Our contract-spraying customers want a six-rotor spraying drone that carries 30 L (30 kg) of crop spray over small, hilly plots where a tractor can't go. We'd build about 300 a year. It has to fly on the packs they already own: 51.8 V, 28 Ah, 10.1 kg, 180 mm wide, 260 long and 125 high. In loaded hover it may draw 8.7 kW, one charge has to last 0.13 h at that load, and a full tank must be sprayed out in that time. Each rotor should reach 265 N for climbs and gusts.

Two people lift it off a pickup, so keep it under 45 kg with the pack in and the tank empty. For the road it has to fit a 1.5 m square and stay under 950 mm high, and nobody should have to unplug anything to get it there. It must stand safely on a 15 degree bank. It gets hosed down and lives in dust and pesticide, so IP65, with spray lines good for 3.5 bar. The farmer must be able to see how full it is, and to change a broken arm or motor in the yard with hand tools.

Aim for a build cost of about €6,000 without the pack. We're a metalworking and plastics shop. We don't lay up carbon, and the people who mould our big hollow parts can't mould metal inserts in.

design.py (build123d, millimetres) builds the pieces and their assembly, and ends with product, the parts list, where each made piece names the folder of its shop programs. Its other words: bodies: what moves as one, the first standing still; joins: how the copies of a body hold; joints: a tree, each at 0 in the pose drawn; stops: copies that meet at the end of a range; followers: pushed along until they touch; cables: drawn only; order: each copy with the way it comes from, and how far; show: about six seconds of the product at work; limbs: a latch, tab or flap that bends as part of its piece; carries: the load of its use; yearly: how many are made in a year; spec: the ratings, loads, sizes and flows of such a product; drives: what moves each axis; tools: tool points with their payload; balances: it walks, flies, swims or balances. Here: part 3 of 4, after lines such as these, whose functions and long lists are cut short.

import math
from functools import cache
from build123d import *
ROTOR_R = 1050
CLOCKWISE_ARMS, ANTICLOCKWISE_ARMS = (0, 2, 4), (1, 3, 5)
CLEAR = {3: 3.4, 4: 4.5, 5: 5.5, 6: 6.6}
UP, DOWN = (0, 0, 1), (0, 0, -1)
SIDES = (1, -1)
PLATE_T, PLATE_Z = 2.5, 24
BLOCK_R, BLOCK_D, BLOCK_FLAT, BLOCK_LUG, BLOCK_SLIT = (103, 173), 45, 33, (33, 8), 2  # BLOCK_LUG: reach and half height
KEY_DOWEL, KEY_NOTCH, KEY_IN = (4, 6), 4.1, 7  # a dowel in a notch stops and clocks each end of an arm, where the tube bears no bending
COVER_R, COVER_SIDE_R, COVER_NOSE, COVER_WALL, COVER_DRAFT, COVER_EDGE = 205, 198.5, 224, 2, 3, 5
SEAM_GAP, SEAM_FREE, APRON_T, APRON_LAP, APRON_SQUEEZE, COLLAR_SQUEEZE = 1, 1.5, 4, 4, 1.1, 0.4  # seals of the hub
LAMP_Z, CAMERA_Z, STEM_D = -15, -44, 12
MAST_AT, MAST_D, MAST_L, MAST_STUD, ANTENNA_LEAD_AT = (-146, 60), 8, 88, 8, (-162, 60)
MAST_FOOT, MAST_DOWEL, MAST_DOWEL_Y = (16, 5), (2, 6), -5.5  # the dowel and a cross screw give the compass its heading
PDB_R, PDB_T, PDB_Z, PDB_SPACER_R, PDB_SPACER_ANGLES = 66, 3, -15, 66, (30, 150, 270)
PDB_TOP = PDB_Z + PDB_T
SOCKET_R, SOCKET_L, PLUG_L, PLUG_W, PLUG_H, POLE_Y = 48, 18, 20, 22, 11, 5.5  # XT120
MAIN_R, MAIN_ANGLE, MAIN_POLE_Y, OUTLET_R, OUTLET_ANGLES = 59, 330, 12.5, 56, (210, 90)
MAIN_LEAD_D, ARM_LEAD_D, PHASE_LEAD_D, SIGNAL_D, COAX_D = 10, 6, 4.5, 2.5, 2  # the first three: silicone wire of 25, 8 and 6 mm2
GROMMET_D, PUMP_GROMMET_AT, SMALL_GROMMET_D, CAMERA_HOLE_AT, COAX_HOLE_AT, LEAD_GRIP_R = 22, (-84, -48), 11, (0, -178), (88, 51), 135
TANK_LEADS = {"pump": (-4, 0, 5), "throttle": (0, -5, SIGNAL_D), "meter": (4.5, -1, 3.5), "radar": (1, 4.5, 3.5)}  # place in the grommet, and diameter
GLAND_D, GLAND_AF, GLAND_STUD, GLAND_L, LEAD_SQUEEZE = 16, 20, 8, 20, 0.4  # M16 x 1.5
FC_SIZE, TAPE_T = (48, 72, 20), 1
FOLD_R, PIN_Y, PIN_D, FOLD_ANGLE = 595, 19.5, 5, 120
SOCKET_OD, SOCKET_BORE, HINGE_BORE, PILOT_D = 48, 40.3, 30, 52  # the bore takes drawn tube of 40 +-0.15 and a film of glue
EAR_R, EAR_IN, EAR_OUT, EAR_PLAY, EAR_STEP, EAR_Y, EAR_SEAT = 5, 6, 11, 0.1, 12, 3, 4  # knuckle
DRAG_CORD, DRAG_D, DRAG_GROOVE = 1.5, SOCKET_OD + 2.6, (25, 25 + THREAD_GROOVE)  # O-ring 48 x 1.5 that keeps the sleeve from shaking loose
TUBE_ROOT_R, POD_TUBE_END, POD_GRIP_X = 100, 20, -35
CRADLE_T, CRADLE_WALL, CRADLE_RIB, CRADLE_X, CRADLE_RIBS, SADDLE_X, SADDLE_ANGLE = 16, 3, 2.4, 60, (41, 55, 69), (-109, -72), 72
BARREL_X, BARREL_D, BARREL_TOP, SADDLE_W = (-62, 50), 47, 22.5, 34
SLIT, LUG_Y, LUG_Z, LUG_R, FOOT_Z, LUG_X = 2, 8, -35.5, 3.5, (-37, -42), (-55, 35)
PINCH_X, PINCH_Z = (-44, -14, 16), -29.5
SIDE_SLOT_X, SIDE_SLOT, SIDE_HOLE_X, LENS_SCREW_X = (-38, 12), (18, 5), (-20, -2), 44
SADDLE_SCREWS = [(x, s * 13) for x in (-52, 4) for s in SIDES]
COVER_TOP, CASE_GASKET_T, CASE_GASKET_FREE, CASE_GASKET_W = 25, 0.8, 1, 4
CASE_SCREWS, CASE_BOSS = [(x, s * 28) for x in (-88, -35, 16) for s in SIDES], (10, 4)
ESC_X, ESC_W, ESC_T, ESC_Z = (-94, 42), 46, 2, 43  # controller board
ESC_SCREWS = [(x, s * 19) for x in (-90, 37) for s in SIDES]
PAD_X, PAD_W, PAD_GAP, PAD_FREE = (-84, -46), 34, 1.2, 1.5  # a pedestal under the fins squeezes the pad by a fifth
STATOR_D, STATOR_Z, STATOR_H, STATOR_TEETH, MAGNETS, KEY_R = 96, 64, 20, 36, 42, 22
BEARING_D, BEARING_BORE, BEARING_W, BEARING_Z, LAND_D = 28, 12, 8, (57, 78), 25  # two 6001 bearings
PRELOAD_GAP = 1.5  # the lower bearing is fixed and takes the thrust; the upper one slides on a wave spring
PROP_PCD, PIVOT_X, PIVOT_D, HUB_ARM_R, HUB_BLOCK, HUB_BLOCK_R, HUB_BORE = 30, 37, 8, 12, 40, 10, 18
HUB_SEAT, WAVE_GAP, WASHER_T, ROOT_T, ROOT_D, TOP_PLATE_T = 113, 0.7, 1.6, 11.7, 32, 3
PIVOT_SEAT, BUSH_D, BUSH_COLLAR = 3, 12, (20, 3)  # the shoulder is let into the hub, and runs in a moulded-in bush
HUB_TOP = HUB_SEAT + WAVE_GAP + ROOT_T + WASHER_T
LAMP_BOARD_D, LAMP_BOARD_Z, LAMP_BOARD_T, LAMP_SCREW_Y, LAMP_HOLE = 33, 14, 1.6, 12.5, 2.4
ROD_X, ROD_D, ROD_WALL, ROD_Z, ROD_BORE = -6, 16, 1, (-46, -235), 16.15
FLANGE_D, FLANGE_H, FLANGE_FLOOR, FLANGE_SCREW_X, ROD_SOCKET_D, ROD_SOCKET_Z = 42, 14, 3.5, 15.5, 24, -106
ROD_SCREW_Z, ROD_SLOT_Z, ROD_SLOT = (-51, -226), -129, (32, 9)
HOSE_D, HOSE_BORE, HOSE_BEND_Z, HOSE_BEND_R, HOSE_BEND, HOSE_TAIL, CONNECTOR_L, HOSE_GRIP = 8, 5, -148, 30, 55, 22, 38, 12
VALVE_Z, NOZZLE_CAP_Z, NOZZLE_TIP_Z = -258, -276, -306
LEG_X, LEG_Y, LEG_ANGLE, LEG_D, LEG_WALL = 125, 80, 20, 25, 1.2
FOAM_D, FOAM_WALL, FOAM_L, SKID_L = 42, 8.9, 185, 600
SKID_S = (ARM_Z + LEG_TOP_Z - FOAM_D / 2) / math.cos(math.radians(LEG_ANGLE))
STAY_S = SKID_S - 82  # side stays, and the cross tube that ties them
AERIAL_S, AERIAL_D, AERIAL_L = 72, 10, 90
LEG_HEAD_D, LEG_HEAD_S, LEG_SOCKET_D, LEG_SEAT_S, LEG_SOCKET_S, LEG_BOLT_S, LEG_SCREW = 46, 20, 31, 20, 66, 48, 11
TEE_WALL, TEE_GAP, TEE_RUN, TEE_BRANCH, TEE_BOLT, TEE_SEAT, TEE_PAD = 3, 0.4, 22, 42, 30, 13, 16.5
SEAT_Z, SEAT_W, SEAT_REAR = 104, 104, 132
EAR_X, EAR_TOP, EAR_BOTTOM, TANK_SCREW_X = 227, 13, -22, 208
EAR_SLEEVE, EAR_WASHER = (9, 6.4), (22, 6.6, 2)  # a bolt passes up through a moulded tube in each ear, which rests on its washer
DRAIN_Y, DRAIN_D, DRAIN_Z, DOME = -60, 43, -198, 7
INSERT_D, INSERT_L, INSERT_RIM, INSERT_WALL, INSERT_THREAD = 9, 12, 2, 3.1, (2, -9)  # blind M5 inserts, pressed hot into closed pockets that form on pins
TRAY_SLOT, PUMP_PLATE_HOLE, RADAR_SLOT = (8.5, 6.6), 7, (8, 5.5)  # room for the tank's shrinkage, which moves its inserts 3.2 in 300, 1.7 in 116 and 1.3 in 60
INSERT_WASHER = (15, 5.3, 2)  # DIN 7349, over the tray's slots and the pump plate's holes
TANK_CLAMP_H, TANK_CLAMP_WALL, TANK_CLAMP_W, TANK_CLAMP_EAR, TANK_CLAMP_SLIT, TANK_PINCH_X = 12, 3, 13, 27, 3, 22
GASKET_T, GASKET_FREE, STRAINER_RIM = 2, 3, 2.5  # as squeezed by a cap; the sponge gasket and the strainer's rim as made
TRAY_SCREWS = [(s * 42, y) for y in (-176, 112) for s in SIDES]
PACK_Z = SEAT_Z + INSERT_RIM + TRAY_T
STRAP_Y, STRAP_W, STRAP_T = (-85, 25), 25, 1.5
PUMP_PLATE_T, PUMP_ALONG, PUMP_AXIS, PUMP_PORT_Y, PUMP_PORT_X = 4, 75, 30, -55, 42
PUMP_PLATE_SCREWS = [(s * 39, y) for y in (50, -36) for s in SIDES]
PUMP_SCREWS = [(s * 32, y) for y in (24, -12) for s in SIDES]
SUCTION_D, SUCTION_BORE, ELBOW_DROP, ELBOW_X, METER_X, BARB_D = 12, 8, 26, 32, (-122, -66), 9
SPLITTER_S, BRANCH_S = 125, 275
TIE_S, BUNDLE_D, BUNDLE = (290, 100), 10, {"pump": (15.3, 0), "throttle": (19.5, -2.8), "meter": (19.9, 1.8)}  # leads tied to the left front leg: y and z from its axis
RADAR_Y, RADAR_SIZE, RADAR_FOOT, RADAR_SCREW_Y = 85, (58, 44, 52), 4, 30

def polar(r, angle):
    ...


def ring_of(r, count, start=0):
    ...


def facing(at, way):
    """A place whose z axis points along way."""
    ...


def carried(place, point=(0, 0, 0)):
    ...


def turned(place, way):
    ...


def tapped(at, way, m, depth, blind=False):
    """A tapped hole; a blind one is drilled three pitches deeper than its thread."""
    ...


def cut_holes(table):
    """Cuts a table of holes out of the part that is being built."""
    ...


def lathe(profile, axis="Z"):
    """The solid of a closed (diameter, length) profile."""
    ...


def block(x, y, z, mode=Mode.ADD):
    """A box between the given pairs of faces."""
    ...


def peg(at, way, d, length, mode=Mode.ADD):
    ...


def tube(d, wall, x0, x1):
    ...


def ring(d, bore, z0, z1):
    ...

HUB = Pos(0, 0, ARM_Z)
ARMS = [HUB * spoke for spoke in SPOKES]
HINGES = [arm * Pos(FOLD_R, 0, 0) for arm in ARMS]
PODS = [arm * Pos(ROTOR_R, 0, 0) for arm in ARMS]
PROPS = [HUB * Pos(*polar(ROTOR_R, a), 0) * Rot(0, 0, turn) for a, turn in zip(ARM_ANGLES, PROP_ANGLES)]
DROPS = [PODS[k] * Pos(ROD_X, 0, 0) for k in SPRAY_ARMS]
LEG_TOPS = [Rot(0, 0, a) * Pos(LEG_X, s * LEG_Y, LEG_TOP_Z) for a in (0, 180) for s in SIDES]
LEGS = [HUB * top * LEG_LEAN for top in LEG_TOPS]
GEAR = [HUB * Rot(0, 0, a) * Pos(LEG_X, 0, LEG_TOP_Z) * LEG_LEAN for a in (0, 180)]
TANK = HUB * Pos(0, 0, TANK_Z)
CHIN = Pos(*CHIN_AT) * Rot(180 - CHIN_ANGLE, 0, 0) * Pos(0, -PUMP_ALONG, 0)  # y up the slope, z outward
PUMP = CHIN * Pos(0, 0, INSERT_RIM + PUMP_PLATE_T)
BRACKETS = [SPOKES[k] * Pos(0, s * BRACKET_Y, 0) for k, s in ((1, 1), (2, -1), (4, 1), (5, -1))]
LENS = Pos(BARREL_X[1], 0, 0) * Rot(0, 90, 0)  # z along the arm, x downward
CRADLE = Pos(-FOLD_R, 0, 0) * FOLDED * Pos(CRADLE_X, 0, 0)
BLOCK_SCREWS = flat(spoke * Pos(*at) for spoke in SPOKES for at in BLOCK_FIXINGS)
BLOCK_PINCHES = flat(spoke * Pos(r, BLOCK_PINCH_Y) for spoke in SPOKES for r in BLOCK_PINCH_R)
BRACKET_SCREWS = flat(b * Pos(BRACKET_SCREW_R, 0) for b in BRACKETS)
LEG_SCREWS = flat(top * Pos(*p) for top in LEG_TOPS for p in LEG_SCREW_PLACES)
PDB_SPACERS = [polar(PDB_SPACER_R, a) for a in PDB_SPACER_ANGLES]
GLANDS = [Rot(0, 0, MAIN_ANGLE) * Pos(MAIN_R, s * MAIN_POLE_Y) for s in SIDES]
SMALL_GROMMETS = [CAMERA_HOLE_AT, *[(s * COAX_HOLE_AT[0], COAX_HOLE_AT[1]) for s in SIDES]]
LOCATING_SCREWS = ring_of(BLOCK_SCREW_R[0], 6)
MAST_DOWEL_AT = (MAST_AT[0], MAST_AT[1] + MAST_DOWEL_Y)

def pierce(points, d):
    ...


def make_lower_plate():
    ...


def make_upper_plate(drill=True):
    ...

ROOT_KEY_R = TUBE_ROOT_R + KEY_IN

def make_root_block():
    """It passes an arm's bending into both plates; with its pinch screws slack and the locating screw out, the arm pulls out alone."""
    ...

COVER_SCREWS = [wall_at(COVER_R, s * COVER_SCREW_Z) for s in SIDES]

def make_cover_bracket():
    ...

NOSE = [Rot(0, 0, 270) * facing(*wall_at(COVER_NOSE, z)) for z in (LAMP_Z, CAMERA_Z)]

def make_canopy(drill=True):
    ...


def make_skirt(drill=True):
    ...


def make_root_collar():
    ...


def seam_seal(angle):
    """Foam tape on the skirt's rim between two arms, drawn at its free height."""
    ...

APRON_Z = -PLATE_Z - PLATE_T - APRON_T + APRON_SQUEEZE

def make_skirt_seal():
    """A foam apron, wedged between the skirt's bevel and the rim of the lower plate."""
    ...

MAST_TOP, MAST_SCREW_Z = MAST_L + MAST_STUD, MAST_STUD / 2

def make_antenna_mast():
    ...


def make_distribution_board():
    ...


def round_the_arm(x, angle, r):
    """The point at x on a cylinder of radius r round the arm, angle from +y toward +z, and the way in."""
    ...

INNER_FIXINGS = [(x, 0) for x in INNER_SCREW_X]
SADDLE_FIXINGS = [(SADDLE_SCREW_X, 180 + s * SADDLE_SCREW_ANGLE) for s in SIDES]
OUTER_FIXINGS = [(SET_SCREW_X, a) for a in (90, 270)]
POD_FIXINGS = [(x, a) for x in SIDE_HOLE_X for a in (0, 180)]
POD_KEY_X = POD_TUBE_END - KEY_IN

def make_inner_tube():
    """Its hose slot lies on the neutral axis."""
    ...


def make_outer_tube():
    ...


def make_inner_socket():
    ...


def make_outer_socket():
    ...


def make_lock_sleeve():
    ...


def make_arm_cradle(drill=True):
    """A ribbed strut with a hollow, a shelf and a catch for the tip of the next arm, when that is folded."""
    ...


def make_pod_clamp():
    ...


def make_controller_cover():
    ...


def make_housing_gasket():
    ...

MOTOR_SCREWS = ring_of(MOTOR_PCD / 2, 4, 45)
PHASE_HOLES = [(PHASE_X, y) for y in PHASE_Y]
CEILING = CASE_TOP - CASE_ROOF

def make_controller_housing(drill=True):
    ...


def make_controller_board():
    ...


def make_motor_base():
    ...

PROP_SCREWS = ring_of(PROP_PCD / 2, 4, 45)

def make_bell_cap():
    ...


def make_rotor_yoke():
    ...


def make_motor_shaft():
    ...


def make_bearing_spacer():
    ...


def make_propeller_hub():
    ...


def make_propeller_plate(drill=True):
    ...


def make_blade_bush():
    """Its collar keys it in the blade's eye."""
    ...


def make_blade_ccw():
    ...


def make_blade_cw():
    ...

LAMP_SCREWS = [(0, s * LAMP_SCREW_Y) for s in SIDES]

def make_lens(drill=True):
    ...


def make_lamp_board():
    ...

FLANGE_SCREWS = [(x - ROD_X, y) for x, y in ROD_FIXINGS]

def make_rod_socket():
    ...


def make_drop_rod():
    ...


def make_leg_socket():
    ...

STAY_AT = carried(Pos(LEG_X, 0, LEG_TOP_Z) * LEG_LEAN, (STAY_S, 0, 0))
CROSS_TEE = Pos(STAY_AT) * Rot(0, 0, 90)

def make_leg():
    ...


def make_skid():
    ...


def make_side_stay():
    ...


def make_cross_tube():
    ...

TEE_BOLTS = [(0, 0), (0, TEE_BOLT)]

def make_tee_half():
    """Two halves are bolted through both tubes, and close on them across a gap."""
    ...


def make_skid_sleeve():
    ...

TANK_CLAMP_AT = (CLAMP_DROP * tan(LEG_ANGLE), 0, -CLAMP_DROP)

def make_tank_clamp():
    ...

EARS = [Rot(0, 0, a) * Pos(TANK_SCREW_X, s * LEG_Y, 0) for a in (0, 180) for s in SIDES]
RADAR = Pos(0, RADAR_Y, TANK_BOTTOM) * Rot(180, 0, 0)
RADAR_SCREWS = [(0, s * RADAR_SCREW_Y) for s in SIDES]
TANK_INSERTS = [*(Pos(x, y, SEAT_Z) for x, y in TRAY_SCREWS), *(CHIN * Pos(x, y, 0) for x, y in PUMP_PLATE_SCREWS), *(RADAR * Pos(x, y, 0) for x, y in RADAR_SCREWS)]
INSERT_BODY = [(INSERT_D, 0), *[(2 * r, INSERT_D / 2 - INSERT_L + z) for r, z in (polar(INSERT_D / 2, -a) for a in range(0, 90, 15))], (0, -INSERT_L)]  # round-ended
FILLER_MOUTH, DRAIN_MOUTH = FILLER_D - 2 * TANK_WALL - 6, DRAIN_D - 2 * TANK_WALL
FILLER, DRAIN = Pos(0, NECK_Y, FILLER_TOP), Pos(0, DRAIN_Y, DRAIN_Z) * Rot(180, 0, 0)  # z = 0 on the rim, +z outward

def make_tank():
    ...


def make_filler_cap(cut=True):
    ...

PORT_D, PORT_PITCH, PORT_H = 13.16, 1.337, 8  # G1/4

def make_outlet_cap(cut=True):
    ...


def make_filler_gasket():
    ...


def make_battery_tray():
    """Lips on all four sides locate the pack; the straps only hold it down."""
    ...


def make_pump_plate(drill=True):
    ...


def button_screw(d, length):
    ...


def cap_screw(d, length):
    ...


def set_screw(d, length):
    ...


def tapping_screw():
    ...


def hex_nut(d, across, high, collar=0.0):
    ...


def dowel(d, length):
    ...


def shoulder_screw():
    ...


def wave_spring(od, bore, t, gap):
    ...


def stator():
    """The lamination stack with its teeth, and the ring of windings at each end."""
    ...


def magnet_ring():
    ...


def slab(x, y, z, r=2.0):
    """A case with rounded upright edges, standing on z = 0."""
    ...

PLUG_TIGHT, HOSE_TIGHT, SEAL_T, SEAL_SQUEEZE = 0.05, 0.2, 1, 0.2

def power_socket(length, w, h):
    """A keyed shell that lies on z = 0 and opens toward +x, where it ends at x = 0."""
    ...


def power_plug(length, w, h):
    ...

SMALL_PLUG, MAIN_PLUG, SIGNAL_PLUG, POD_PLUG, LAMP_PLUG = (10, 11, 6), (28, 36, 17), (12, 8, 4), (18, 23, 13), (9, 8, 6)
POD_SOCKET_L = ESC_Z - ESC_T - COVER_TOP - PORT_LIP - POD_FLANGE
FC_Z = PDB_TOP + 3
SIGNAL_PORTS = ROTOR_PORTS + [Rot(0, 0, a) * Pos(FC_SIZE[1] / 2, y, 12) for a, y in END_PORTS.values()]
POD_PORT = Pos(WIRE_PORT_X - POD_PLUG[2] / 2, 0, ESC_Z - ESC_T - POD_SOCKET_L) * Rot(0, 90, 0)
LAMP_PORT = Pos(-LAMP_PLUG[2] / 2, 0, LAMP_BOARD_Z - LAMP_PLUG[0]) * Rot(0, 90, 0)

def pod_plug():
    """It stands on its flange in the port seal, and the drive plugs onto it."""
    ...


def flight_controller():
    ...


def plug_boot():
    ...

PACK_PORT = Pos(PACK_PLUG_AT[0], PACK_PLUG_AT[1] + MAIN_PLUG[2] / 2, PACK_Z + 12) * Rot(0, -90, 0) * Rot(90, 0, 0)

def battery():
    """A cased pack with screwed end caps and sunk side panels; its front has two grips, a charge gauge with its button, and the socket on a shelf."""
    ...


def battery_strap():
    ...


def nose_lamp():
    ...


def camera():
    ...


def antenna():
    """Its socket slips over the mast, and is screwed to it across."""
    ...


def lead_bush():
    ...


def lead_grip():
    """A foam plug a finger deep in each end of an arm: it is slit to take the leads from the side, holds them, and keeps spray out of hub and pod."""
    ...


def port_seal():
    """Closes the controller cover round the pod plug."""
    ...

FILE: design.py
def grommet(d, lip, leads):
    """A closed grommet with a tight hole (x, y, diameter) for each lead."""
    with BuildPart() as part:
        add(lathe([(0, -2), (d + 2 * lip, -2), (d + 2 * lip, 0), (d, 0), (d, PLATE_T), (d + 4, PLATE_T), (d + 4, PLATE_T + 2), (0, PLATE_T + 2)]))
        for x, y, lead in leads:
            peg((x, y, -3), UP, lead, 10, Mode.SUBTRACT)
    return part.part


def cable_gland():
    """Its stud points up from z = 0; the dome nut below clamps and seals the lead."""
    with BuildPart() as part:
        add(hex_nut(MAIN_LEAD_D, GLAND_AF, 5).moved(Pos(0, 0, -5)))
        add(lathe([(MAIN_LEAD_D, GLAND_STUD), (GLAND_D, GLAND_STUD), (GLAND_D, -8), (GLAND_AF - 1, -8), (GLAND_AF - 1, 4 - GLAND_L), (GLAND_D - 2, -GLAND_L), (MAIN_LEAD_D, -GLAND_L)]))
    return part.part


def aerial():
    return lathe([(0, 0), (AERIAL_D - 3, 0), (AERIAL_D, 3), (AERIAL_D, 45), (AERIAL_D - 3, AERIAL_L - 2), (AERIAL_D - 5, AERIAL_L), (0, AERIAL_L)], "X")


def radar():
    """A finned case on a slotted flange, with its radome looking along z."""
    x, y, z = RADAR_SIZE
    with BuildPart() as part:
        with BuildSketch():
            RectangleRounded(x, 2 * RADAR_SCREW_Y + 14, 8)
            with Locations(*RADAR_SCREWS):
                SlotOverall(*RADAR_SLOT, rotation=90, mode=Mode.SUBTRACT)
        extrude(amount=RADAR_FOOT)
        add(slab(x, y, z, 6))
        chamfer(part.edges().group_by(Axis.Z)[-1], 3)
        for s in SIDES:
            for k in (-1, 0, 1):
                block((s * (x / 2 - 1.5), s * x / 2), (9 * k - 2, 9 * k + 2), (RADAR_FOOT + 4, z - 12), Mode.SUBTRACT)
    return part.part


def tube_plug():
    bore = LEG_D - 2 * LEG_WALL + 0.7
    return lathe([(0, 4), (FOAM_D - 10, 4), (FOAM_D - 4, 2), (FOAM_D - 4, 0), (bore, 0), (bore, -14), (bore - 2, -15), (bore - 4, -15), (bore - 4, 0), (0, 0)], "X")


def tank_insert():
    first, last = INSERT_THREAD
    knurl = [(d + 0.1, z) for d, z in INSERT_BODY[:2]]
    return lathe([(5, first), (13, INSERT_RIM), (13, 0), *knurl, *INSERT_BODY[2:], (0, last - 0.5), (5, last - 0.5)])


def o_ring(bore, cord):
    with BuildPart() as part:
        Torus((bore + cord) / 2, cord / 2)
    return part.part


def strainer():
    """A mesh cup on a rubber rim that seals the outlet cap."""
    with BuildPart() as part:
        add(lathe([(DRAIN_MOUTH - 5, 0), (DRAIN_D - 0.5, 0), (DRAIN_D - 0.5, STRAINER_RIM), (DRAIN_MOUTH + 0.2, STRAINER_RIM), (DRAIN_MOUTH + 0.2, STRAINER_RIM + 4), (DRAIN_MOUTH - 4, 36), (0, 36), (0, 35), (DRAIN_MOUTH - 6, 35)]))
        with PolarLocations(DRAIN_MOUTH / 2 - 2, 8):
            with Locations((0, 0, 20)):
                Box(7, 5, 24, mode=Mode.SUBTRACT)
    return part.part


def outlet_elbow():
    """Its G1/4 stud points up from z = 0; the hose leaves toward -x."""
    with BuildPart() as part:
        add(hex_nut(1, 17, 6).moved(Pos(0, 0, -6)))
        peg((0, 0, 0), UP, PORT_D, PORT_H - 1)
        peg((0, 0, -6), DOWN, 16, ELBOW_DROP - 6)
        peg((9, 0, -ELBOW_DROP), (-1, 0, 0), 20, ELBOW_X + 9)
        peg((0, 0, PORT_H), DOWN, SUCTION_BORE, ELBOW_DROP + PORT_H, Mode.SUBTRACT)
        peg((5, 0, -ELBOW_DROP), (-1, 0, 0), SUCTION_BORE + 1, ELBOW_X, Mode.SUBTRACT)
        peg((-ELBOW_X, 0, -ELBOW_DROP), (1, 0, 0), SUCTION_D - HOSE_TIGHT, 16, Mode.SUBTRACT)
    return part.part


DRAIN_CAP = DRAIN * Pos(0, 0, GASKET_T)
ELBOW = Pos(0, DRAIN_Y, DRAIN_Z - GASKET_T - PORT_H)
ELBOW_PORT, PUMP_PORT = carried(ELBOW, (0, 0, -ELBOW_DROP)), carried(PUMP, (0, PUMP_PORT_Y, PUMP_AXIS))
BARB_L, DELIVERY_WAY, CROSS_WAY = 12, ((170, -185, -520), (262, -125, -420)), ((-178, -20, -214), (-163, 75, -200))


def hose(path, d, bore):
    with BuildPart() as part:
        with BuildSketch(Plane(origin=path @ 0, z_dir=path % 0)):
            Circle(d / 2)
            Circle(bore / 2, mode=Mode.SUBTRACT)
        sweep(path=path)
    return part.part

def suction_hose():
    at = lambda port, x: port + Vector(x, 0, 0)
    turn = METER_X[0] - 2
    with BuildLine() as path:
        first = Line(at(ELBOW_PORT, 16 - ELBOW_X), at(ELBOW_PORT, turn))
        TangentArc(first @ 1, at(PUMP_PORT, turn), tangent=first % 1)
        Line(at(PUMP_PORT, turn), at(PUMP_PORT, METER_X[0] + BARB_L))
    return hose(path.wire(), SUCTION_D, SUCTION_BORE)


def rod_hose():
    with BuildLine(Plane.XZ) as path:
        Line((0, ROD_Z[1] - HOSE_GRIP), (0, HOSE_BEND_Z))
        bend = CenterArc((-HOSE_BEND_R, HOSE_BEND_Z), HOSE_BEND_R, 0, HOSE_BEND)
        end = carried(CONNECTOR, (0, 0, HOSE_GRIP))
        Line(bend @ 1, (end.X, end.Z))
    return hose(path.wire(), HOSE_D, HOSE_BORE)


CONNECTOR = Pos(-HOSE_BEND_R, 0, HOSE_BEND_Z) * Rot(0, -HOSE_BEND, 0) * Pos(HOSE_BEND_R, 0, HOSE_TAIL)


def delivery_hose():
    """From the pump, round the tank, and up the outside of a leg to the first Y."""
    start, mouth = carried(TANK, PUMP_PORT), SPLITTERS[2] * SPLITTER_PORTS[0]
    with BuildLine() as path:
        first = Line(start + Vector(PUMP_PORT_X - HOSE_GRIP, 0, 0), start + Vector(PUMP_PORT_X + 10, 0, 0))
        last = Line(carried(mouth, (0, 0, 10)), carried(mouth, (0, 0, -HOSE_GRIP)))
        Spline(first @ 1, *(carried(HUB, at) for at in DELIVERY_WAY), last @ 0, tangents=(first % 1, last % 0))
    return hose(path.wire(), HOSE_D, HOSE_BORE)


CROSS_CONNECTOR = HUB * facing((-118, 132, -184), (1, 0.25, 0.15))


def cross_hose():
    """From the left Y, inside the legs, to a connector behind the pack."""
    mouth = SPLITTERS[1] * SPLITTER_PORTS[0]
    with BuildLine() as path:
        first = Line(carried(mouth, (0, 0, -HOSE_GRIP)), carried(mouth, (0, 0, 8)))
        last = Line(carried(CROSS_CONNECTOR, (0, 0, -8)), carried(CROSS_CONNECTOR, (0, 0, HOSE_GRIP)))
        Spline(first @ 1, *(carried(HUB, at) for at in CROSS_WAY), last @ 0, tangents=(first % 1, last % 0))
    return hose(path.wire(), HOSE_D, HOSE_BORE)


def push_connector():
    half = [(HOSE_D - HOSE_TIGHT, 0), (14, 0), (14, 13), (10.5, 16)]
    inside = [(HOSE_BORE, HOSE_GRIP), (HOSE_D - HOSE_TIGHT, HOSE_GRIP)]
    far = lambda points: [(d, CONNECTOR_L - z) for d, z in points[::-1]]
    return lathe(half + far(half) + far(inside) + inside)


def release_collar(d):
    return lathe([(d - PLUG_TIGHT, 0), (d + 3, 0), (d + 3, 1.5), (d + 7, 1.5), (d + 7, 3.5), (d - PLUG_TIGHT, 3.5)])


SPLITTER_PORTS = [facing((26, 0, 0), (1, 0, 0)), *(facing((-24, 0, s * 8), (-1, 0, 0)) for s in SIDES)]


def splitter():
    with BuildPart() as part:
        Box(12, 13, 29)
        fillet(part.edges().filter_by(Axis.X), 6)
        for port in SPLITTER_PORTS:
            peg(port.position, turned(port, DOWN), SPLITTER_STEM, 22)
        for port in SPLITTER_PORTS:
            peg(port.position, turned(port, DOWN), HOSE_D + 0.2, 25, Mode.SUBTRACT)
        Box(6, 6, 20, mode=Mode.SUBTRACT)
    return part.part


SPLITTER_STEM = 15
SPLITTER_OFF, AERIAL_OFF = (LEG_D + SPLITTER_STEM) / 2, (LEG_D + AERIAL_D) / 2


def cable_tie(d):
    """A band round a leg and a stem of diameter d beside it."""
    off = (LEG_D + d) / 2
    with BuildPart() as part:
        for grow, mode in ((1.2, Mode.ADD), (0, Mode.SUBTRACT)):
            big, small = LEG_D / 2 + grow, d / 2 + grow
            slope = math.degrees(math.asin((big - small) / off))
            with BuildSketch(Plane.YZ):
                Circle(big)
                with Locations((off, 0)):
                    Circle(small)
                (a, b), (c, e) = polar(big, 90 - slope), polar(small, 90 - slope)
                Polygon((a, b), (a, -b), (off + c, -e), (off + c, e), align=None)
            extrude(amount=2.4, both=True, mode=mode)
        block((-3.5, 3.5), (-3, 3), (LEG_D / 2 + 0.5, LEG_D / 2 + 5))
    return part.part


def flow_meter():
    half = (METER_X[1] - METER_X[0]) / 2
    with BuildPart() as part:
        peg((-half, 0, 0), (1, 0, 0), BARB_D, 2 * half)
        peg((BARB_L - half, 0, 0), (1, 0, 0), 15, 2 * (half - BARB_L))
        peg((0, -6, -12), UP, 30, 24)
        for x, y in ring_of(16, 4, 45):
            peg((x, y - 6, 2), UP, 6, 10)
        peg((-half, 0, 0), (1, 0, 0), 6, 2 * half, Mode.SUBTRACT)
    return part.part


def pump_case():
    """Motor can, crank housing on its foot, and the valve head with its inlet barb and push-in outlet."""
    back = (0, -1, 0)
    with BuildPart() as part:
        with Locations(facing((0, 0, PUMP_AXIS), (0, 1, 0))):
            add(lathe([(0, 6), (52, 6), (52, 42), (46, 48), (0, 48)]))
            with Locations((0, 0, -38)):
                add(slab(54, 54, 46, 8))
            with Locations((0, 0, -73)):
                add(slab(44, 44, 35, 9))
        with BuildSketch():
            with Locations((0, 6)):
                RectangleRounded(76, 50, 6)
            pierce(PUMP_SCREWS, CLEAR[4])
        extrude(amount=4)
        for a in SIDES:
            for b in SIDES:
                peg((a * 15, -73, PUMP_AXIS + b * 15), back, 6, 2.5)
        peg((BARB_L - PUMP_PORT_X, PUMP_PORT_Y, PUMP_AXIS), (1, 0, 0), 15, 2 * PUMP_PORT_X - BARB_L)
        peg((0, PUMP_PORT_Y, PUMP_AXIS), (-1, 0, 0), BARB_D, PUMP_PORT_X)
        peg((PUMP_PORT_X, PUMP_PORT_Y, PUMP_AXIS), (-1, 0, 0), HOSE_D - HOSE_TIGHT, HOSE_GRIP, Mode.SUBTRACT)
        peg((-PUMP_PORT_X, PUMP_PORT_Y, PUMP_AXIS), (1, 0, 0), 6, 2 * PUMP_PORT_X, Mode.SUBTRACT)
        for y, d, length in ((48, 6.05, 82), (39, 45, 26), (-6, 34, 22)):
            peg((0, y, PUMP_AXIS), back, d, length, Mode.SUBTRACT)
    return part.part


def pump_rotor():
    back = (0, -1, 0)
    with BuildPart() as part:
        peg((0, 43.9, PUMP_AXIS), back, 6, 77.8)
        peg((0, 38, PUMP_AXIS), back, 43, 24)
        peg((2, -12, PUMP_AXIS), back, 22, 10)  # eccentric
    return part.part


def nozzle_body():
    """A collar for the rod, the stem, and the anti-drip valve's knob toward +x."""
    top, seat = ROD_SCREW_Z[1] + 8, HOSE_D - HOSE_TIGHT
    with BuildPart() as part:
        add(lathe([(ROD_D, top), (23, top), (23, ROD_Z[1] - 5), (18, ROD_Z[1] - 7), (18, NOZZLE_CAP_Z - 14), (5, NOZZLE_CAP_Z - 14), (5, ROD_Z[1] - HOSE_GRIP), (seat, ROD_Z[1] - HOSE_GRIP), (seat, ROD_Z[1]), (ROD_D, ROD_Z[1])]))
        with Locations((0, 0, VALVE_Z)):
            add(lathe([(0, 5), (22, 5), (22, 12), (31, 12), (31, 28), (27, 31), (17, 31), (16, 43), (0, 43)], "X"))
        for y, z in ring_of(15, 6):
            peg((13, y, VALVE_Z + z), (1, 0, 0), 4, 14)
        cut_holes([tapped((0, 11.5, ROD_SCREW_Z[1]), (0, -1, 0), 3, 5)])
    return part.part


def nozzle_cap():
    z = NOZZLE_CAP_Z
    with BuildPart() as part:
        add(lathe([(18, z), (28, z), (28, z - 15), (21, z - 24), (12, z - 24), (12, z - 16), (18, z - 16)]))
        with PolarLocations(14.5, 4):
            with Locations((0, 0, z - 8)):
                Box(5, 3, 16)
    return part.part


def nozzle_tip():
    z = NOZZLE_CAP_Z
    with BuildPart() as part:
        add(lathe([(5, z - 14), (17, z - 14), (17, z - 16), (12, z - 16), (12, NOZZLE_TIP_Z + 3), (8, NOZZLE_TIP_Z), (1.6, NOZZLE_TIP_Z), (1.6, NOZZLE_TIP_Z + 3), (5, NOZZLE_TIP_Z + 6)]))
        block((-7, 7), (-0.6, 0.6), (NOZZLE_TIP_Z, NOZZLE_TIP_Z + 2), Mode.SUBTRACT)
    return part.part


# ================================================================ where every copy stands
HERE, OVER = Pos(), Rot(180, 0, 0)


def each(frames, *places):
    return [frame * place for frame in frames for place in places or [HERE]]


def heads(points, z, way=UP):
    """Screws through points whose heads bear at z and look along way."""
    return [facing((x, y, z), way) for x, y in points]


def on_the_round(fixings, r):
    return [facing(at, -Vector(way)) for at, way in (round_the_arm(x, a, r) for x, a in fixings)]


PLATE_TOP = PLATE_Z + PLATE_T
TEES = [Pos(SKID_S, s * LEG_Y, 0) * Rot(0, 0, 90) for s in SIDES] + [Pos(STAY_S, s * LEG_Y, 0) * Rot(0, 0, 90 + s * 90) for s in SIDES]
TEE_FRAMES = each(GEAR, *TEES) + each([HUB, HUB * Rot(0, 0, 180)], CROSS_TEE)
SKIDS = each(GEAR, Pos(SKID_S, 0, 0) * Rot(0, 0, 90))
SPLITTER_LEGS = [LEGS[1] * Pos(SPLITTER_S, 0, 0), LEGS[2] * Pos(SPLITTER_S, 0, 0) * Rot(180, 0, 0), LEGS[1] * Pos(BRANCH_S, 0, 0) * Rot(90, 0, 0)]
SPLITTERS = each(SPLITTER_LEGS, Pos(0, SPLITTER_OFF, 0))
AERIAL_LEGS = [LEGS[k] * Pos(AERIAL_S, 0, 0) * Rot(-90, 0, 0) for k in (0, 3)]
MOTOR_PORTS = each(ARMS, Pos(SOCKET_R + SOCKET_L, 0, PDB_TOP))
OUTLETS = [HUB * Rot(0, 0, a) * Pos(OUTLET_R + SMALL_PLUG[2] / 2, 0, PDB_TOP + SMALL_PLUG[0]) * Rot(0, -90, 0) for a in OUTLET_ANGLES]
MODULES = {"Power module": ((0, 142), (38, 52, 14)), "Receiver": ((0, -128), (34, 36, 12)), "CAN hub": ((0, -159), (36, 18, 10))}
BLADE_SEATS = [Rot(0, 0, a) * Pos(PIVOT_X, 0, HUB_SEAT) for a in (0, 180)]
BLADE_ROOTS = each(BLADE_SEATS, Pos(0, 0, WAVE_GAP + ROOT_T / 2))
LENSES = each(PODS, LENS)
NOSE_UNITS = each(NOSE, Pos(0, 0, SEAL_T - SEAL_SQUEEZE))
TANK_CLAMPS = each(each([HUB], *LEG_TOPS), Pos(*TANK_CLAMP_AT))

PLACES = {
    "Lower plate": [HUB * Pos(0, 0, -PLATE_TOP)],
    "Upper plate": [HUB * Pos(0, 0, PLATE_Z)],
    "Root block": ARMS,
    "Root dowel": each(ARMS, Pos(ROOT_KEY_R, 0, -PLATE_Z)),
    "Lower block screw": each([HUB], *heads(BLOCK_SCREWS, -PLATE_TOP, DOWN)),
    "Upper block screw": each([HUB], *heads(BLOCK_SCREWS, PLATE_TOP)),
    "Clamp screw": each([HUB], *heads(BLOCK_PINCHES, BLOCK_LUG[1])),
    "Locating screw": each([HUB], *heads(LOCATING_SCREWS, PLATE_TOP)),
    "Cover bracket": each([HUB], *BRACKETS),
    "Lower bracket screw": each([HUB], *heads(BRACKET_SCREWS, -PLATE_TOP, DOWN)),
    "Upper bracket screw": each([HUB], *heads(BRACKET_SCREWS, PLATE_TOP)),
    "Canopy": [HUB],
    "Skirt": [HUB],
    "Canopy screw": each(each([HUB], *BRACKETS), facing(*COVER_SCREWS[0])),
    "Skirt screw": each(each([HUB], *BRACKETS), facing(*COVER_SCREWS[1])),
    "Root collar": each(ARMS, Plane.YZ.offset(COVER_R - 5).location),
    "Skirt seal": [HUB * Pos(0, 0, APRON_Z)],
    "Side seal": [HUB, HUB * Rot(0, 0, 180), HUB * Pos(0, 0, SEAM_FREE) * OVER, HUB * Pos(0, 0, SEAM_FREE) * Rot(0, 180, 0)],
    "End seal": [HUB, HUB * Rot(0, 0, 180)],
    "Nose seal": each([HUB], *NOSE),
    "Nose lamp": [HUB * NOSE_UNITS[0]],
    "Camera": [HUB * NOSE_UNITS[1]],
    "Nose nut": [HUB * at * Pos(0, 0, -COVER_WALL) * OVER for at in NOSE],
    "Antenna mast": [HUB * Pos(*MAST_AT, PLATE_TOP)],
    "Mast screw": each([HUB], *heads([MAST_AT], PLATE_Z, DOWN)),
    "Mast dowel": [HUB * Pos(*MAST_DOWEL_AT, PLATE_Z + 0.3)],
    "Antenna": [HUB * Pos(*MAST_AT, PLATE_TOP + MAST_L)],
    "Antenna screw": [HUB * facing((MAST_AT[0], MAST_AT[1] + 7, PLATE_TOP + MAST_L + MAST_SCREW_Z), (0, 1, 0))],
    "Mast sleeve": [HUB * Pos(*MAST_AT, 57)],
    "Lead sleeve": [HUB * Pos(*ANTENNA_LEAD_AT, 52)],
    "Small grommet": each([HUB], *[Pos(x, y, -PLATE_TOP) for x, y in SMALL_GROMMETS]),
    "Grommet": [HUB * Pos(*PUMP_GROMMET_AT, -PLATE_TOP)],
    "Cable gland": each(each([HUB], *GLANDS), Pos(0, 0, -PLATE_TOP)),
    "Gland nut": each(each([HUB], *GLANDS), Pos(0, 0, -PLATE_Z)),
    "Board spacer": each([HUB], *[Pos(x, y, -PLATE_Z) for x, y in PDB_SPACERS]),
    "Spacer screw": each([HUB], *heads(PDB_SPACERS, -PLATE_TOP, DOWN)),
    "Spacer nut": each([HUB], *heads(PDB_SPACERS, PDB_TOP)),
    "Distribution board": [HUB * Pos(0, 0, PDB_Z)],
    "Motor socket": MOTOR_PORTS,
    "Motor plug": MOTOR_PORTS,
    "Outlet socket": OUTLETS,
    "Outlet plug": OUTLETS,
    "Controller pad": [HUB * Pos(0, 0, PDB_TOP)],
    "Flight controller": [HUB * Pos(0, 0, FC_Z)],
    "Signal plug": each([HUB * Pos(0, 0, FC_Z)], *each(SIGNAL_PORTS, Pos(SIGNAL_PLUG[0] / 2 - 5, 0, 0))),
    "Mounting tape": [HUB * Pos(*at, -PLATE_Z) for at, _ in MODULES.values()],
    **{name: [HUB * Pos(*at, TAPE_T - PLATE_Z)] for name, (at, _) in MODULES.items()},

    "Inner tube": HINGES,
    "Lead grip": each(ARMS, Pos(LEAD_GRIP_R, 0, 0), Pos(ROTOR_R + POD_GRIP_X, 0, 0)),
    "Inner socket": HINGES,
    "Socket screw": each(HINGES, *on_the_round(INNER_FIXINGS, SOCKET_OD / 2)),
    "Arm cradle": each(HINGES, CRADLE),
    "Cradle screw": each(HINGES, *on_the_round(SADDLE_FIXINGS, SOCKET_OD / 2 + CRADLE_WALL)),
    "Fold pin": each(HINGES, Pos(0, PIN_Y, -EAR_OUT)),
    "Outer socket": HINGES,
    "Outer tube": HINGES,
    "Socket set screw": each(HINGES, *on_the_round(OUTER_FIXINGS, SOCKET_OD / 2 - 0.3)),
    "Lock sleeve": HINGES,
    "Drag ring": each(HINGES, Pos(sum(DRAG_GROOVE) / 2, 0, 0) * Rot(0, 90, 0)),

    "Pod clamp": PODS,
    "Pinch screw": each(PODS, *[facing((x, -LUG_Y, PINCH_Z), (0, -1, 0)) for x in PINCH_X]),
    "Pod dowel": each(PODS, Pos(POD_KEY_X, 0, BARREL_TOP - KEY_DOWEL[1])),
    "Pod set screw": each(PODS, *on_the_round(POD_FIXINGS, BARREL_D / 2 - 0.3)),
    "Controller cover": each(PODS, Pos(0, 0, BARREL_TOP)),
    "Port seal": PODS,
    "Pod plug": each(PODS, POD_PORT),
    "Pod socket": each(PODS, POD_PORT),
    "Housing gasket": each(PODS, Pos(0, 0, COVER_TOP + (CASE_GASKET_T - CASE_GASKET_FREE) / 2)),
    "Saddle screw": each(PODS, *heads(SADDLE_SCREWS, COVER_TOP)),
    "Controller housing": PODS,
    "Housing screw": each(PODS, *heads(CASE_SCREWS, BARREL_TOP, DOWN)),
    "Thermal pad": each(PODS, Pos(sum(PAD_X) / 2, 0, ESC_Z + (PAD_GAP - PAD_FREE) / 2)),
    "Controller board": each(PODS, Pos(0, 0, ESC_Z) * OVER),
    "Board screw": each(PODS, *heads(ESC_SCREWS, ESC_Z - ESC_T, DOWN)),
    "Motor base": PODS,
    "Motor screw": each(PODS, *heads(MOTOR_SCREWS, CEILING, DOWN)),
    "Lead bush": each(PODS, *[Pos(x, y, 0) for x, y in PHASE_HOLES]),
    "Stator": PODS,
    "Stator pin": each(PODS, Pos(KEY_R, 0, STATOR_Z - 8)),
    "Bearing outer ring": each(PODS, *[Pos(0, 0, z) for z in BEARING_Z]),
    "Bearing spring": each(PODS, Pos(0, 0, BEARING_Z[1] - PRELOAD_GAP)),
    "Lens": LENSES,
    "Lens screw": each(PODS, *[facing((LENS_SCREW_X, s * BARREL_D / 2, 0), (0, s, 0)) for s in SIDES]),
    "Lamp board": each(LENSES, Pos(0, 0, LAMP_BOARD_Z)),
    "Lamp screw": each(LENSES, *heads(LAMP_SCREWS, LAMP_BOARD_Z, DOWN)),
    "Lamp socket": each(LENSES, LAMP_PORT),
    "Lamp plug": each(LENSES, LAMP_PORT),

    "Bearing inner ring": each(PROPS, *[Pos(0, 0, z) for z in BEARING_Z]),
    "Bearing spacer": PROPS,
    "Motor shaft": PROPS,
    "Shaft washer": each(PROPS, Pos(0, 0, BEARING_Z[0] - 1.6)),
    "Shaft screw": each(PROPS, Pos(0, 0, BEARING_Z[0] - 1.6) * OVER),
    "Bell cap": PROPS,
    "Rotor yoke": PROPS,
    "Magnet ring": PROPS,
    "Propeller hub": PROPS,
    "Propeller plate": each(PROPS, Pos(0, 0, HUB_TOP)),
    "Propeller screw": each(PROPS, *heads(PROP_SCREWS, HUB_TOP + TOP_PLATE_T)),
    "Lower blade washer": each(PROPS, *BLADE_SEATS),
    "Upper blade washer": each(PROPS, *each(BLADE_SEATS, Pos(0, 0, WAVE_GAP + ROOT_T))),
    "Blade screw": each(PROPS, *each(BLADE_SEATS, Pos(0, 0, -PIVOT_SEAT))),
    "Blade bush": each(PROPS, *BLADE_ROOTS),
    "Blade CW": each([PROPS[k] for k in CLOCKWISE_ARMS], *BLADE_ROOTS),
    "Blade CCW": each([PROPS[k] for k in ANTICLOCKWISE_ARMS], *BLADE_ROOTS),

    "Rod socket": DROPS,
    "Flange screw": each(DROPS, *heads(FLANGE_SCREWS, FOOT_Z[1] - FLANGE_FLOOR, DOWN)),
    "Drop rod": DROPS,
    "Rod screw": each(DROPS, facing((0, FLANGE_D / 2, ROD_SCREW_Z[0]), (0, 1, 0))),
    "Nozzle screw": each(DROPS, facing((0, 11.5, ROD_SCREW_Z[1]), (0, 1, 0))),
    "Nozzle body": DROPS,
    "Nozzle cap": DROPS,
    "Nozzle tip": DROPS,
    "Rod hose": DROPS,
    "Hose connector": each(DROPS, CONNECTOR),
    "Connector collar": each(DROPS, CONNECTOR * OVER, CONNECTOR * Pos(0, 0, CONNECTOR_L)),

    "Leg socket": LEGS,
    "Leg socket screw": each([HUB], *heads(LEG_SCREWS, -PLATE_Z)),
    "Leg": LEGS,
    "Leg bolt": each(LEGS, Pos(LEG_BOLT_S, 0, LEG_SOCKET_D / 2)),
    "Leg nut": each(LEGS, Pos(LEG_BOLT_S, 0, -LEG_SOCKET_D / 2) * OVER),
    "Skid": SKIDS,
    "Side stay": each(GEAR, Pos(STAY_S, 0, 0) * Rot(0, 0, 90)),
    "Cross tube": [HUB * Pos(0, 0, STAY_AT.Z)],
    "Tee half": each(TEE_FRAMES, HERE, Rot(0, 180, 0)),
    "Tee bolt": each(TEE_FRAMES, *heads(TEE_BOLTS, TEE_PAD)),
    "Tee nut": each(TEE_FRAMES, *heads(TEE_BOLTS, -TEE_PAD, DOWN)),
    "Skid sleeve": each(SKIDS, *[Rot(0, 0, a) * Pos(SKID_L / 2 - FOAM_L, 0, 0) for a in (0, 180)]),
    "Skid plug": each(SKIDS, *[Rot(0, 0, a) * Pos(SKID_L / 2, 0, 0) for a in (0, 180)]),
    "Tank clamp": TANK_CLAMPS,
    "Tank pinch screw": each(TANK_CLAMPS, facing((TANK_PINCH_X, TANK_CLAMP_W / 2, 0), (0, 1, 0))),
    "Ear sleeve": each([TANK], *EARS),
    "Ear washer": each([TANK], *each(EARS, Pos(0, 0, EAR_BOTTOM) * OVER)),
    "Tank screw": each([TANK], *each(EARS, Pos(0, 0, EAR_BOTTOM - EAR_WASHER[2]) * OVER)),
    "Lead tie": each([LEGS[2]], *[Pos(s, 0, 0) for s in TIE_S]),
    "Radar tie": [LEGS[3] * Pos(TIE_S[0], 0, 0)],
    "Radio aerial": each(AERIAL_LEGS, Pos(0, AERIAL_OFF, 0)),
    "Aerial tie": each(AERIAL_LEGS, Pos(10, 0, 0), Pos(36, 0, 0)),

    "Tank": [TANK],
    "Tank insert": each([TANK], *TANK_INSERTS),
    "Filler gasket": [TANK * FILLER * Pos(0, 0, (GASKET_T - GASKET_FREE) / 2)],
    "Filler cap": [TANK * FILLER * Pos(0, 0, GASKET_T)],
    "Strainer": [TANK * Pos(0, DRAIN_Y, DRAIN_Z - (GASKET_T + STRAINER_RIM) / 2)],
    "Outlet cap": [TANK * DRAIN_CAP],
    "Outlet elbow": [TANK * ELBOW],
    "Elbow collar": [TANK * facing(ELBOW_PORT - Vector(ELBOW_X, 0, 0), (-1, 0, 0))],
    "Suction hose": [TANK],
    "Flow meter": [TANK * Pos(PUMP_PORT + Vector(sum(METER_X) / 2, 0, 0))],
    "Pump hose": [TANK * Pos(PUMP_PORT)],
    "Pump plate": [TANK * CHIN * Pos(0, 0, INSERT_RIM)],
    "Pump plate washer": each([TANK * PUMP], *heads(PUMP_PLATE_SCREWS, 0)),
    "Pump plate screw": each([TANK * PUMP], *heads(PUMP_PLATE_SCREWS, INSERT_WASHER[2])),
    "Pump case": [TANK * PUMP],
    "Pump rotor": [TANK * PUMP],
    "Pump screw": each([TANK * PUMP], *heads(PUMP_SCREWS, 4)),
    "Radar": [TANK * RADAR * Pos(0, 0, INSERT_RIM)],
    "Radar screw": each([TANK * RADAR], *heads(RADAR_SCREWS, INSERT_RIM + RADAR_FOOT)),
    "Delivery hose": [HERE],
    "Cross hose": [HERE],
    "Cross connector": [CROSS_CONNECTOR],
    "Cross collar": each([CROSS_CONNECTOR], OVER, Pos(0, 0, CONNECTOR_L)),
    "Splitter": SPLITTERS,
    "Splitter collar": each(SPLITTERS, *SPLITTER_PORTS),
    "Cable tie": each(SPLITTER_LEGS, Pos(16, 0, 0)),
    "Battery tray": [TANK * Pos(0, 0, SEAT_Z + INSERT_RIM)],
    "Tray washer": each([TANK], *heads(TRAY_SCREWS, PACK_Z)),
    "Tray screw": each([TANK], *heads(TRAY_SCREWS, PACK_Z + INSERT_WASHER[2])),
    "Battery": [TANK],
    "Battery strap": [TANK * Pos(0, y, PACK_Z) for y in STRAP_Y],
    "Main plug": [TANK * PACK_PORT],
    "Main plug boot": [TANK * PACK_PORT],
}


def copies(name, piece):
    return [place * piece for place in PLACES[name]]


if __name__ == "__main__":
    assembly = Compound(children=[
        *copies("Lower plate", make_lower_plate()),  # Lower plate
        *copies("Upper plate", make_upper_plate()),  # Upper plate
        *copies("Root block", make_root_block()),  # Root block
        *copies("Root dowel", dowel(*KEY_DOWEL)),  # Root dowel
        *copies("Lower block screw", button_screw(4, 8)),  # Lower block screw
        *copies("Upper block screw", button_screw(4, 8)),  # Upper block screw
        *copies("Clamp screw", cap_screw(5, 16)),  # Clamp screw
        *copies("Locating screw", button_screw(4, 10)),  # Locating screw
        *copies("Cover bracket", make_cover_bracket()),  # Cover bracket
        *copies("Lower bracket screw", button_screw(3, 6)),  # Lower bracket screw
        *copies("Upper bracket screw", button_screw(3, 6)),  # Upper bracket screw
        *copies("Canopy", make_canopy()),  # Canopy
        *copies("Skirt", make_skirt()),  # Skirt
        *copies("Canopy screw", button_screw(3, 8)),  # Canopy screw
        *copies("Skirt screw", button_screw(3, 8)),  # Skirt screw
        *copies("Root collar", make_root_collar()),  # Root collar
        *copies("Skirt seal", make_skirt_seal()),  # Skirt seal
        *copies("Side seal", seam_seal(30)),  # Side seal
        *copies("End seal", seam_seal(90)),  # End seal
        *copies("Nose seal", ring(20, STEM_D, 0, SEAL_T)),  # Nose seal
        *copies("Nose lamp", nose_lamp()),  # Nose lamp
        *copies("Camera", camera()),  # Camera
        *copies("Nose nut", hex_nut(STEM_D, 18, 6)),  # Nose nut
        *copies("Antenna mast", make_antenna_mast()),  # Antenna mast
        *copies("Mast screw", button_screw(4, 10)),  # Mast screw
        *copies("Mast dowel", dowel(*MAST_DOWEL)),  # Mast dowel
        *copies("Antenna", antenna()),  # Antenna
        *copies("Antenna screw", button_screw(3, 10)),  # Antenna screw
        *copies("Mast sleeve", ring(9.5, MAST_D, 0, 12)),  # Mast sleeve
        *copies("Lead sleeve", ring(5.4, 3, 0, 11)),  # Lead sleeve
        *copies("Small grommet", grommet(SMALL_GROMMET_D, 0.7, [(0, 0, COAX_D)])),  # Small grommet
        *copies("Grommet", grommet(GROMMET_D, 2, TANK_LEADS.values())),  # Grommet
        *copies("Cable gland", cable_gland()),  # Cable gland
        *copies("Gland nut", hex_nut(GLAND_D, GLAND_AF, 4)),  # Gland nut
        *copies("Board spacer", ring(7, 3.2, 0, PLATE_Z + PDB_Z)),  # Board spacer
        *copies("Spacer screw", button_screw(3, 20)),  # Spacer screw
        *copies("Spacer nut", hex_nut(3, 5.5, 2.4, 1.6)),  # Spacer nut
        *copies("Distribution board", make_distribution_board()),  # Distribution board
        *copies("Motor socket", power_socket(SOCKET_L, PLUG_W, PLUG_H)),  # Motor socket

        *copies("Motor plug", power_plug(PLUG_L, PLUG_W, PLUG_H)),  # Motor plug
        *copies("Outlet socket", power_socket(*SMALL_PLUG)),  # Outlet socket
        *copies("Outlet plug", power_plug(*SMALL_PLUG)),  # Outlet plug
        *copies("Controller pad", slab(40, 60, FC_Z - PDB_TOP)),  # Controller pad
        *copies("Flight controller", flight_controller()),  # Flight controller
        *copies("Signal plug", Box(*SIGNAL_PLUG)),  # Signal plug
        *copies("Mounting tape", slab(30, 16, TAPE_T)),  # Mounting tape
        *copies("Power module", slab(*MODULES["Power module"][1])),  # Power module
        *copies("Receiver", slab(*MODULES["Receiver"][1])),  # Receiver
        *copies("CAN hub", slab(*MODULES["CAN hub"][1])),  # CAN hub
        *copies("Inner tube", make_inner_tube()),  # Inner tube
        *copies("Lead grip", lead_grip()),  # Lead grip
        *copies("Inner socket", make_inner_socket()),  # Inner socket
        *copies("Socket screw", button_screw(4, 6)),  # Socket screw
        *copies("Arm cradle", make_arm_cradle()),  # Arm cradle
        *copies("Cradle screw", button_screw(4, 8)),  # Cradle screw
        *copies("Fold pin", dowel(PIN_D, 2 * EAR_OUT)),  # Fold pin
        *copies("Outer socket", make_outer_socket()),  # Outer socket
        *copies("Outer tube", make_outer_tube()),  # Outer tube
        *copies("Socket set screw", set_screw(4, 5)),  # Socket set screw
        *copies("Lock sleeve", make_lock_sleeve()),  # Lock sleeve
        *copies("Drag ring", o_ring(SOCKET_OD, DRAG_CORD)),  # Drag ring
        *copies("Pod clamp", make_pod_clamp()),  # Pod clamp
        *copies("Pinch screw", cap_screw(4, 16)),  # Pinch screw
        *copies("Pod dowel", dowel(*KEY_DOWEL)),  # Pod dowel
        *copies("Pod set screw", set_screw(3, 5)),  # Pod set screw
        *copies("Controller cover", make_controller_cover()),  # Controller cover
        *copies("Port seal", port_seal()),  # Port seal
        *copies("Pod plug", pod_plug()),  # Pod plug
        *copies("Pod socket", power_socket(POD_SOCKET_L, *POD_PLUG[1:])),  # Pod socket
        *copies("Housing gasket", make_housing_gasket()),  # Housing gasket
        *copies("Saddle screw", button_screw(4, 8)),  # Saddle screw
        *copies("Controller housing", make_controller_housing()),  # Controller housing
        *copies("Housing screw", button_screw(3, 10)),  # Housing screw
        *copies("Thermal pad", slab(PAD_X[1] - PAD_X[0], PAD_W, PAD_FREE)),  # Thermal pad
        *copies("Controller board", make_controller_board()),  # Controller board
        *copies("Board screw", button_screw(3, 5)),  # Board screw
        *copies("Motor base", make_motor_base()),  # Motor base
        *copies("Motor screw", button_screw(4, 10)),  # Motor screw
        *copies("Lead bush", lead_bush()),  # Lead bush
        *copies("Stator", stator()),  # Stator
        *copies("Stator pin", dowel(3, 16)),  # Stator pin
        *copies("Bearing outer ring", ring(BEARING_D, 17.2, 0, BEARING_W)),  # Bearing outer ring
        *copies("Bearing spring", wave_spring(27.5, 23, 0.3, PRELOAD_GAP)),  # Bearing spring
        *copies("Lens", make_lens()),  # Lens
        *copies("Lens screw", button_screw(3, 6)),  # Lens screw
        *copies("Lamp board", make_lamp_board()),  # Lamp board
        *copies("Lamp screw", tapping_screw()),  # Lamp screw
        *copies("Lamp socket", power_socket(*LAMP_PLUG)),  # Lamp socket
        *copies("Lamp plug", power_plug(*LAMP_PLUG)),  # Lamp plug
        *copies("Bearing inner ring", ring(17.1, BEARING_BORE, 0, BEARING_W)),  # Bearing inner ring
        *copies("Bearing spacer", make_bearing_spacer()),  # Bearing spacer
        *copies("Motor shaft", make_motor_shaft()),  # Motor shaft
        *copies("Shaft washer", ring(16, 6.4, 0, 1.6)),  # Shaft washer
        *copies("Shaft screw", button_screw(6, 12)),  # Shaft screw
        *copies("Bell cap", make_bell_cap()),  # Bell cap
        *copies("Rotor yoke", make_rotor_yoke()),  # Rotor yoke
        *copies("Magnet ring", magnet_ring()),  # Magnet ring
        *copies("Propeller hub", make_propeller_hub()),  # Propeller hub
        *copies("Propeller plate", make_propeller_plate()),  # Propeller plate
        *copies("Propeller screw", button_screw(4, 40)),  # Propeller screw
        *copies("Lower blade washer", wave_spring(14, 9, 0.25, WAVE_GAP)),  # Lower blade washer
        *copies("Upper blade washer", ring(16, 8.4, 0, WASHER_T)),  # Upper blade washer
        *copies("Blade screw", shoulder_screw()),  # Blade screw
        *copies("Blade bush", make_blade_bush()),  # Blade bush
        *copies("Blade CW", make_blade_cw()),  # Blade CW
        *copies("Blade CCW", make_blade_ccw()),  # Blade CCW
        *copies("Rod socket", make_rod_socket()),  # Rod socket
        *copies("Flange screw", cap_screw(3, 8)),  # Flange screw
        *copies("Drop rod", make_drop_rod()),  # Drop rod
        *copies("Rod screw", button_screw(3, 14)),  # Rod screw
        *copies("Nozzle screw", button_screw(3, 5)),  # Nozzle screw
        *copies("Nozzle body", nozzle_body()),  # Nozzle body
        *copies("Nozzle cap", nozzle_cap()),  # Nozzle cap
        *copies("Nozzle tip", nozzle_tip()),  # Nozzle tip
        *copies("Rod hose", rod_hose()),  # Rod hose
        *copies("Hose connector", push_connector()),  # Hose connector
        *copies("Connector collar", release_collar(HOSE_D)),  # Connector collar
        *copies("Leg socket", make_leg_socket()),  # Leg socket
        *copies("Leg socket screw", button_screw(4, 12)),  # Leg socket screw
        *copies("Leg", make_leg()),  # Leg
        *copies("Leg bolt", cap_screw(4, 40)),  # Leg bolt
        *copies("Leg nut", hex_nut(4, 7, 3.2, 1.8)),  # Leg nut
        *copies("Skid", make_skid()),  # Skid
        *copies("Side stay", make_side_stay()),  # Side stay
        *copies("Cross tube", make_cross_tube()),  # Cross tube
        *copies("Tee half", make_tee_half()),  # Tee half
        *copies("Tee bolt", cap_screw(4, 40)),  # Tee bolt
        *copies("Tee nut", hex_nut(4, 7, 3.2, 1.8)),  # Tee nut
        *copies("Skid sleeve", make_skid_sleeve()),  # Skid sleeve
        *copies("Skid plug", tube_plug()),  # Skid plug
        *copies("Tank clamp", make_tank_clamp()),  # Tank clamp
        *copies("Tank pinch screw", cap_screw(3, 12)),  # Tank pinch screw
        *copies("Ear sleeve", ring(*EAR_SLEEVE, EAR_BOTTOM, EAR_TOP)),  # Ear sleeve
        *copies("Ear washer", ring(*EAR_WASHER[:2], 0, EAR_WASHER[2])),  # Ear washer
        *copies("Tank screw", cap_screw(6, 50)),  # Tank screw
        *copies("Lead tie", cable_tie(BUNDLE_D)),  # Lead tie
        *copies("Radar tie", cable_tie(TANK_LEADS["radar"][2] + 1)),  # Radar tie
        *copies("Radio aerial", aerial()),  # Radio aerial
        *copies("Aerial tie", cable_tie(AERIAL_D)),  # Aerial tie
        *copies("Tank", make_tank()),  # Tank
        *copies("Tank insert", tank_insert()),  # Tank insert
        *copies("Filler gasket", make_filler_gasket()),  # Filler gasket
        *copies("Filler cap", make_filler_cap()),  # Filler cap
        *copies("Strainer", strainer()),  # Strainer
        *copies("Outlet cap", make_outlet_cap()),  # Outlet cap
        *copies("Outlet elbow", outlet_elbow()),  # Outlet elbow
        *copies("Elbow collar", release_collar(SUCTION_D)),  # Elbow collar
        *copies("Suction hose", suction_hose()),  # Suction hose
        *copies("Flow meter", flow_meter()),  # Flow meter
        *copies("Pump hose", tube(SUCTION_D, 2, METER_X[1] - BARB_L, BARB_L - PUMP_PORT_X)),  # Pump hose
        *copies("Pump plate", make_pump_plate()),  # Pump plate
        *copies("Pump plate washer", ring(*INSERT_WASHER[:2], 0, INSERT_WASHER[2])),  # Pump plate washer
        *copies("Pump plate screw", button_screw(5, 14)),  # Pump plate screw
        *copies("Pump case", pump_case()),  # Pump case
        *copies("Pump rotor", pump_rotor()),  # Pump rotor
        *copies("Pump screw", button_screw(4, 8)),  # Pump screw
        *copies("Radar", radar()),  # Radar
        *copies("Radar screw", button_screw(5, 12)),  # Radar screw
        *copies("Delivery hose", delivery_hose()),  # Delivery hose
        *copies("Cross hose", cross_hose()),  # Cross hose
        *copies("Cross connector", push_connector()),  # Cross connector
        *copies("Cross collar", release_collar(HOSE_D)),  # Cross collar
        *copies("Splitter", splitter()),  # Splitter
        *copies("Splitter collar", release_collar(HOSE_D)),  # Splitter collar
        *copies("Cable tie", cable_tie(SPLITTER_STEM)),  # Cable tie
        *copies("Battery tray", make_battery_tray()),  # Battery tray
        *copies("Tray washer", ring(*INSERT_WASHER[:2], 0, INSERT_WASHER[2])),  # Tray washer
        *copies("Tray screw", button_screw(5, 12)),  # Tray screw
        *copies("Battery", battery()),  # Battery
        *copies("Battery strap", battery_strap()),  # Battery strap
        *copies("Main plug", power_plug(*MAIN_PLUG)),  # Main plug
        *copies("Main plug boot", plug_boot()),  # Main plug boot
    ])


# ================================================================ the product
def names(piece, k=None, of=6):
    """All copies of a piece, or those on the k-th of its frames."""
    count = len(PLACES[piece])
    numbers = range(count) if k is None else range(k * count // of, (k + 1) * count // of)
    return [f"{piece}-{n + 1}" for n in numbers]


def one(piece, k=0):
    return f"{piece}-{k + 1}"


def place_of(copy):
    piece, _, number = copy.rpartition("-")
    return PLACES[piece][int(number) - 1]


def xyz(vector):
    return [round(v, 5) + 0.0 for v in vector]


def put(which, way=UP, travel=45, **more):
    """Steps that bring copies in from way, which is read in each copy's own coordinates."""
    by_way = {}
    for copy in names(which) if which in list(PLACES) else [which] if isinstance(which, str) else which:
        by_way.setdefault(tuple(xyz(turned(place_of(copy), way))), []).append(copy)
    return [{"put": group, "from": list(side), "travel": travel, **more} for side, group in by_way.items()]


def start(copy):
    return [{"put": [copy]}]


def group(name, *steps):
    return [{"group": name, "steps": [step for some in steps for step in some]}]


def bring(name, frame, way, travel, **more):
    return [{"put": ["@" + name], "from": xyz(turned(frame, way)), "travel": travel, **more}]


def blades(k):
    hand, arms = ("Blade CW", CLOCKWISE_ARMS) if k in CLOCKWISE_ARMS else ("Blade CCW", ANTICLOCKWISE_ARMS)
    return names(hand, arms.index(k), 3)


def made(folder, material, finish, **more):
    return {"folder": folder, "material": material, "finish": finish, **more}


def bought(name, material, finish, grams, *threads, **more):
    return {"bought": name, "material": material, "finish": finish, "grams": grams, **({"threads": list(threads)} if threads else {}), **more}


def thread(male, d, pitch, a, b):
    return {"male": male, "d": d, "pitch": pitch, "from": list(a), "to": list(b)}


def fastener(name, finish="blackened steel"):
    return {"bought": name, "finish": finish}


AL, AL7075 = "aluminium 6061-T6", "aluminium 7075-T6"
CARBON, BLACK, SILVER, RED = "#1c1c1e anodised", "black anodised", "aluminium", "#d3121f plastic"
DARK, YELLOW, BLUE, WHITE = "#1b1b1d plastic", "#f0b014 plastic", "#1f56c4 plastic", "#ecebe8 plastic"
OUTWARD, INWARD = (1, 0, 0), (-1, 0, 0)
MOTOR = "frameless outrunner motor 9620, 100 rpm/V, 14S, 36 teeth and 42 magnets"
PUMP_NAME = "brushless motor 48 V 60 W with pulse-width controller and diaphragm pump head, 5 L/min, relief valve at 0.35 MPa"
NOZZLE = "flat-fan spray nozzle 110-04 (1.1 L/min at 0.15 MPa) with diaphragm anti-drip valve and quick cap"
STRAIGHT, Y_PIECE, ELBOW_NAME = "push-in straight connector, 8 mm tube", "push-in Y connector, 8 mm tube", "push-in elbow G1/4 with O-ring, 12 mm tube"
MAIN_NAME = "anti-spark battery plug, 2 poles of 10 mm, 300 A, 650 A for 5 s, with boot"
WASHER_NAME = "heavy washer 5.3 x 15 x 2, DIN 7349"
GLAND_NAME = "cable gland M16 x 1.5 with lock nut, IP68, for 5 to 10 mm"

PIECES = {
    "Lower plate": made("lower_plate", AL7075, CARBON),
    "Upper plate": made("upper_plate", AL7075, CARBON),
    "Root block": made("root_block", AL, BLACK),
    "Cover bracket": made("cover_bracket", AL, BLACK),
    "Canopy": made("canopy", "ASA", RED),
    "Skirt": made("skirt", "ASA", RED),
    "Root collar": made("root_collar", "rubber EPDM", "black rubber"),
    "Skirt seal": made("skirt_seal", "foam", "black rubber"),
    "Antenna mast": made("antenna_mast", AL, BLACK),
    "Distribution board": made("distribution_board", "FR4", "black plastic"),
    "Inner tube": made("inner_tube", AL7075, CARBON),
    "Outer tube": made("outer_tube", AL7075, CARBON),
    "Inner socket": made("inner_socket", AL7075, BLACK),
    "Outer socket": made("outer_socket", AL7075, BLACK),
    "Lock sleeve": made("lock_sleeve", AL, BLACK),
    "Arm cradle": made("arm_cradle", "PA6-GF30", DARK),
    "Pod clamp": made("pod_clamp", AL, SILVER),
    "Controller cover": made("controller_cover", AL, SILVER),
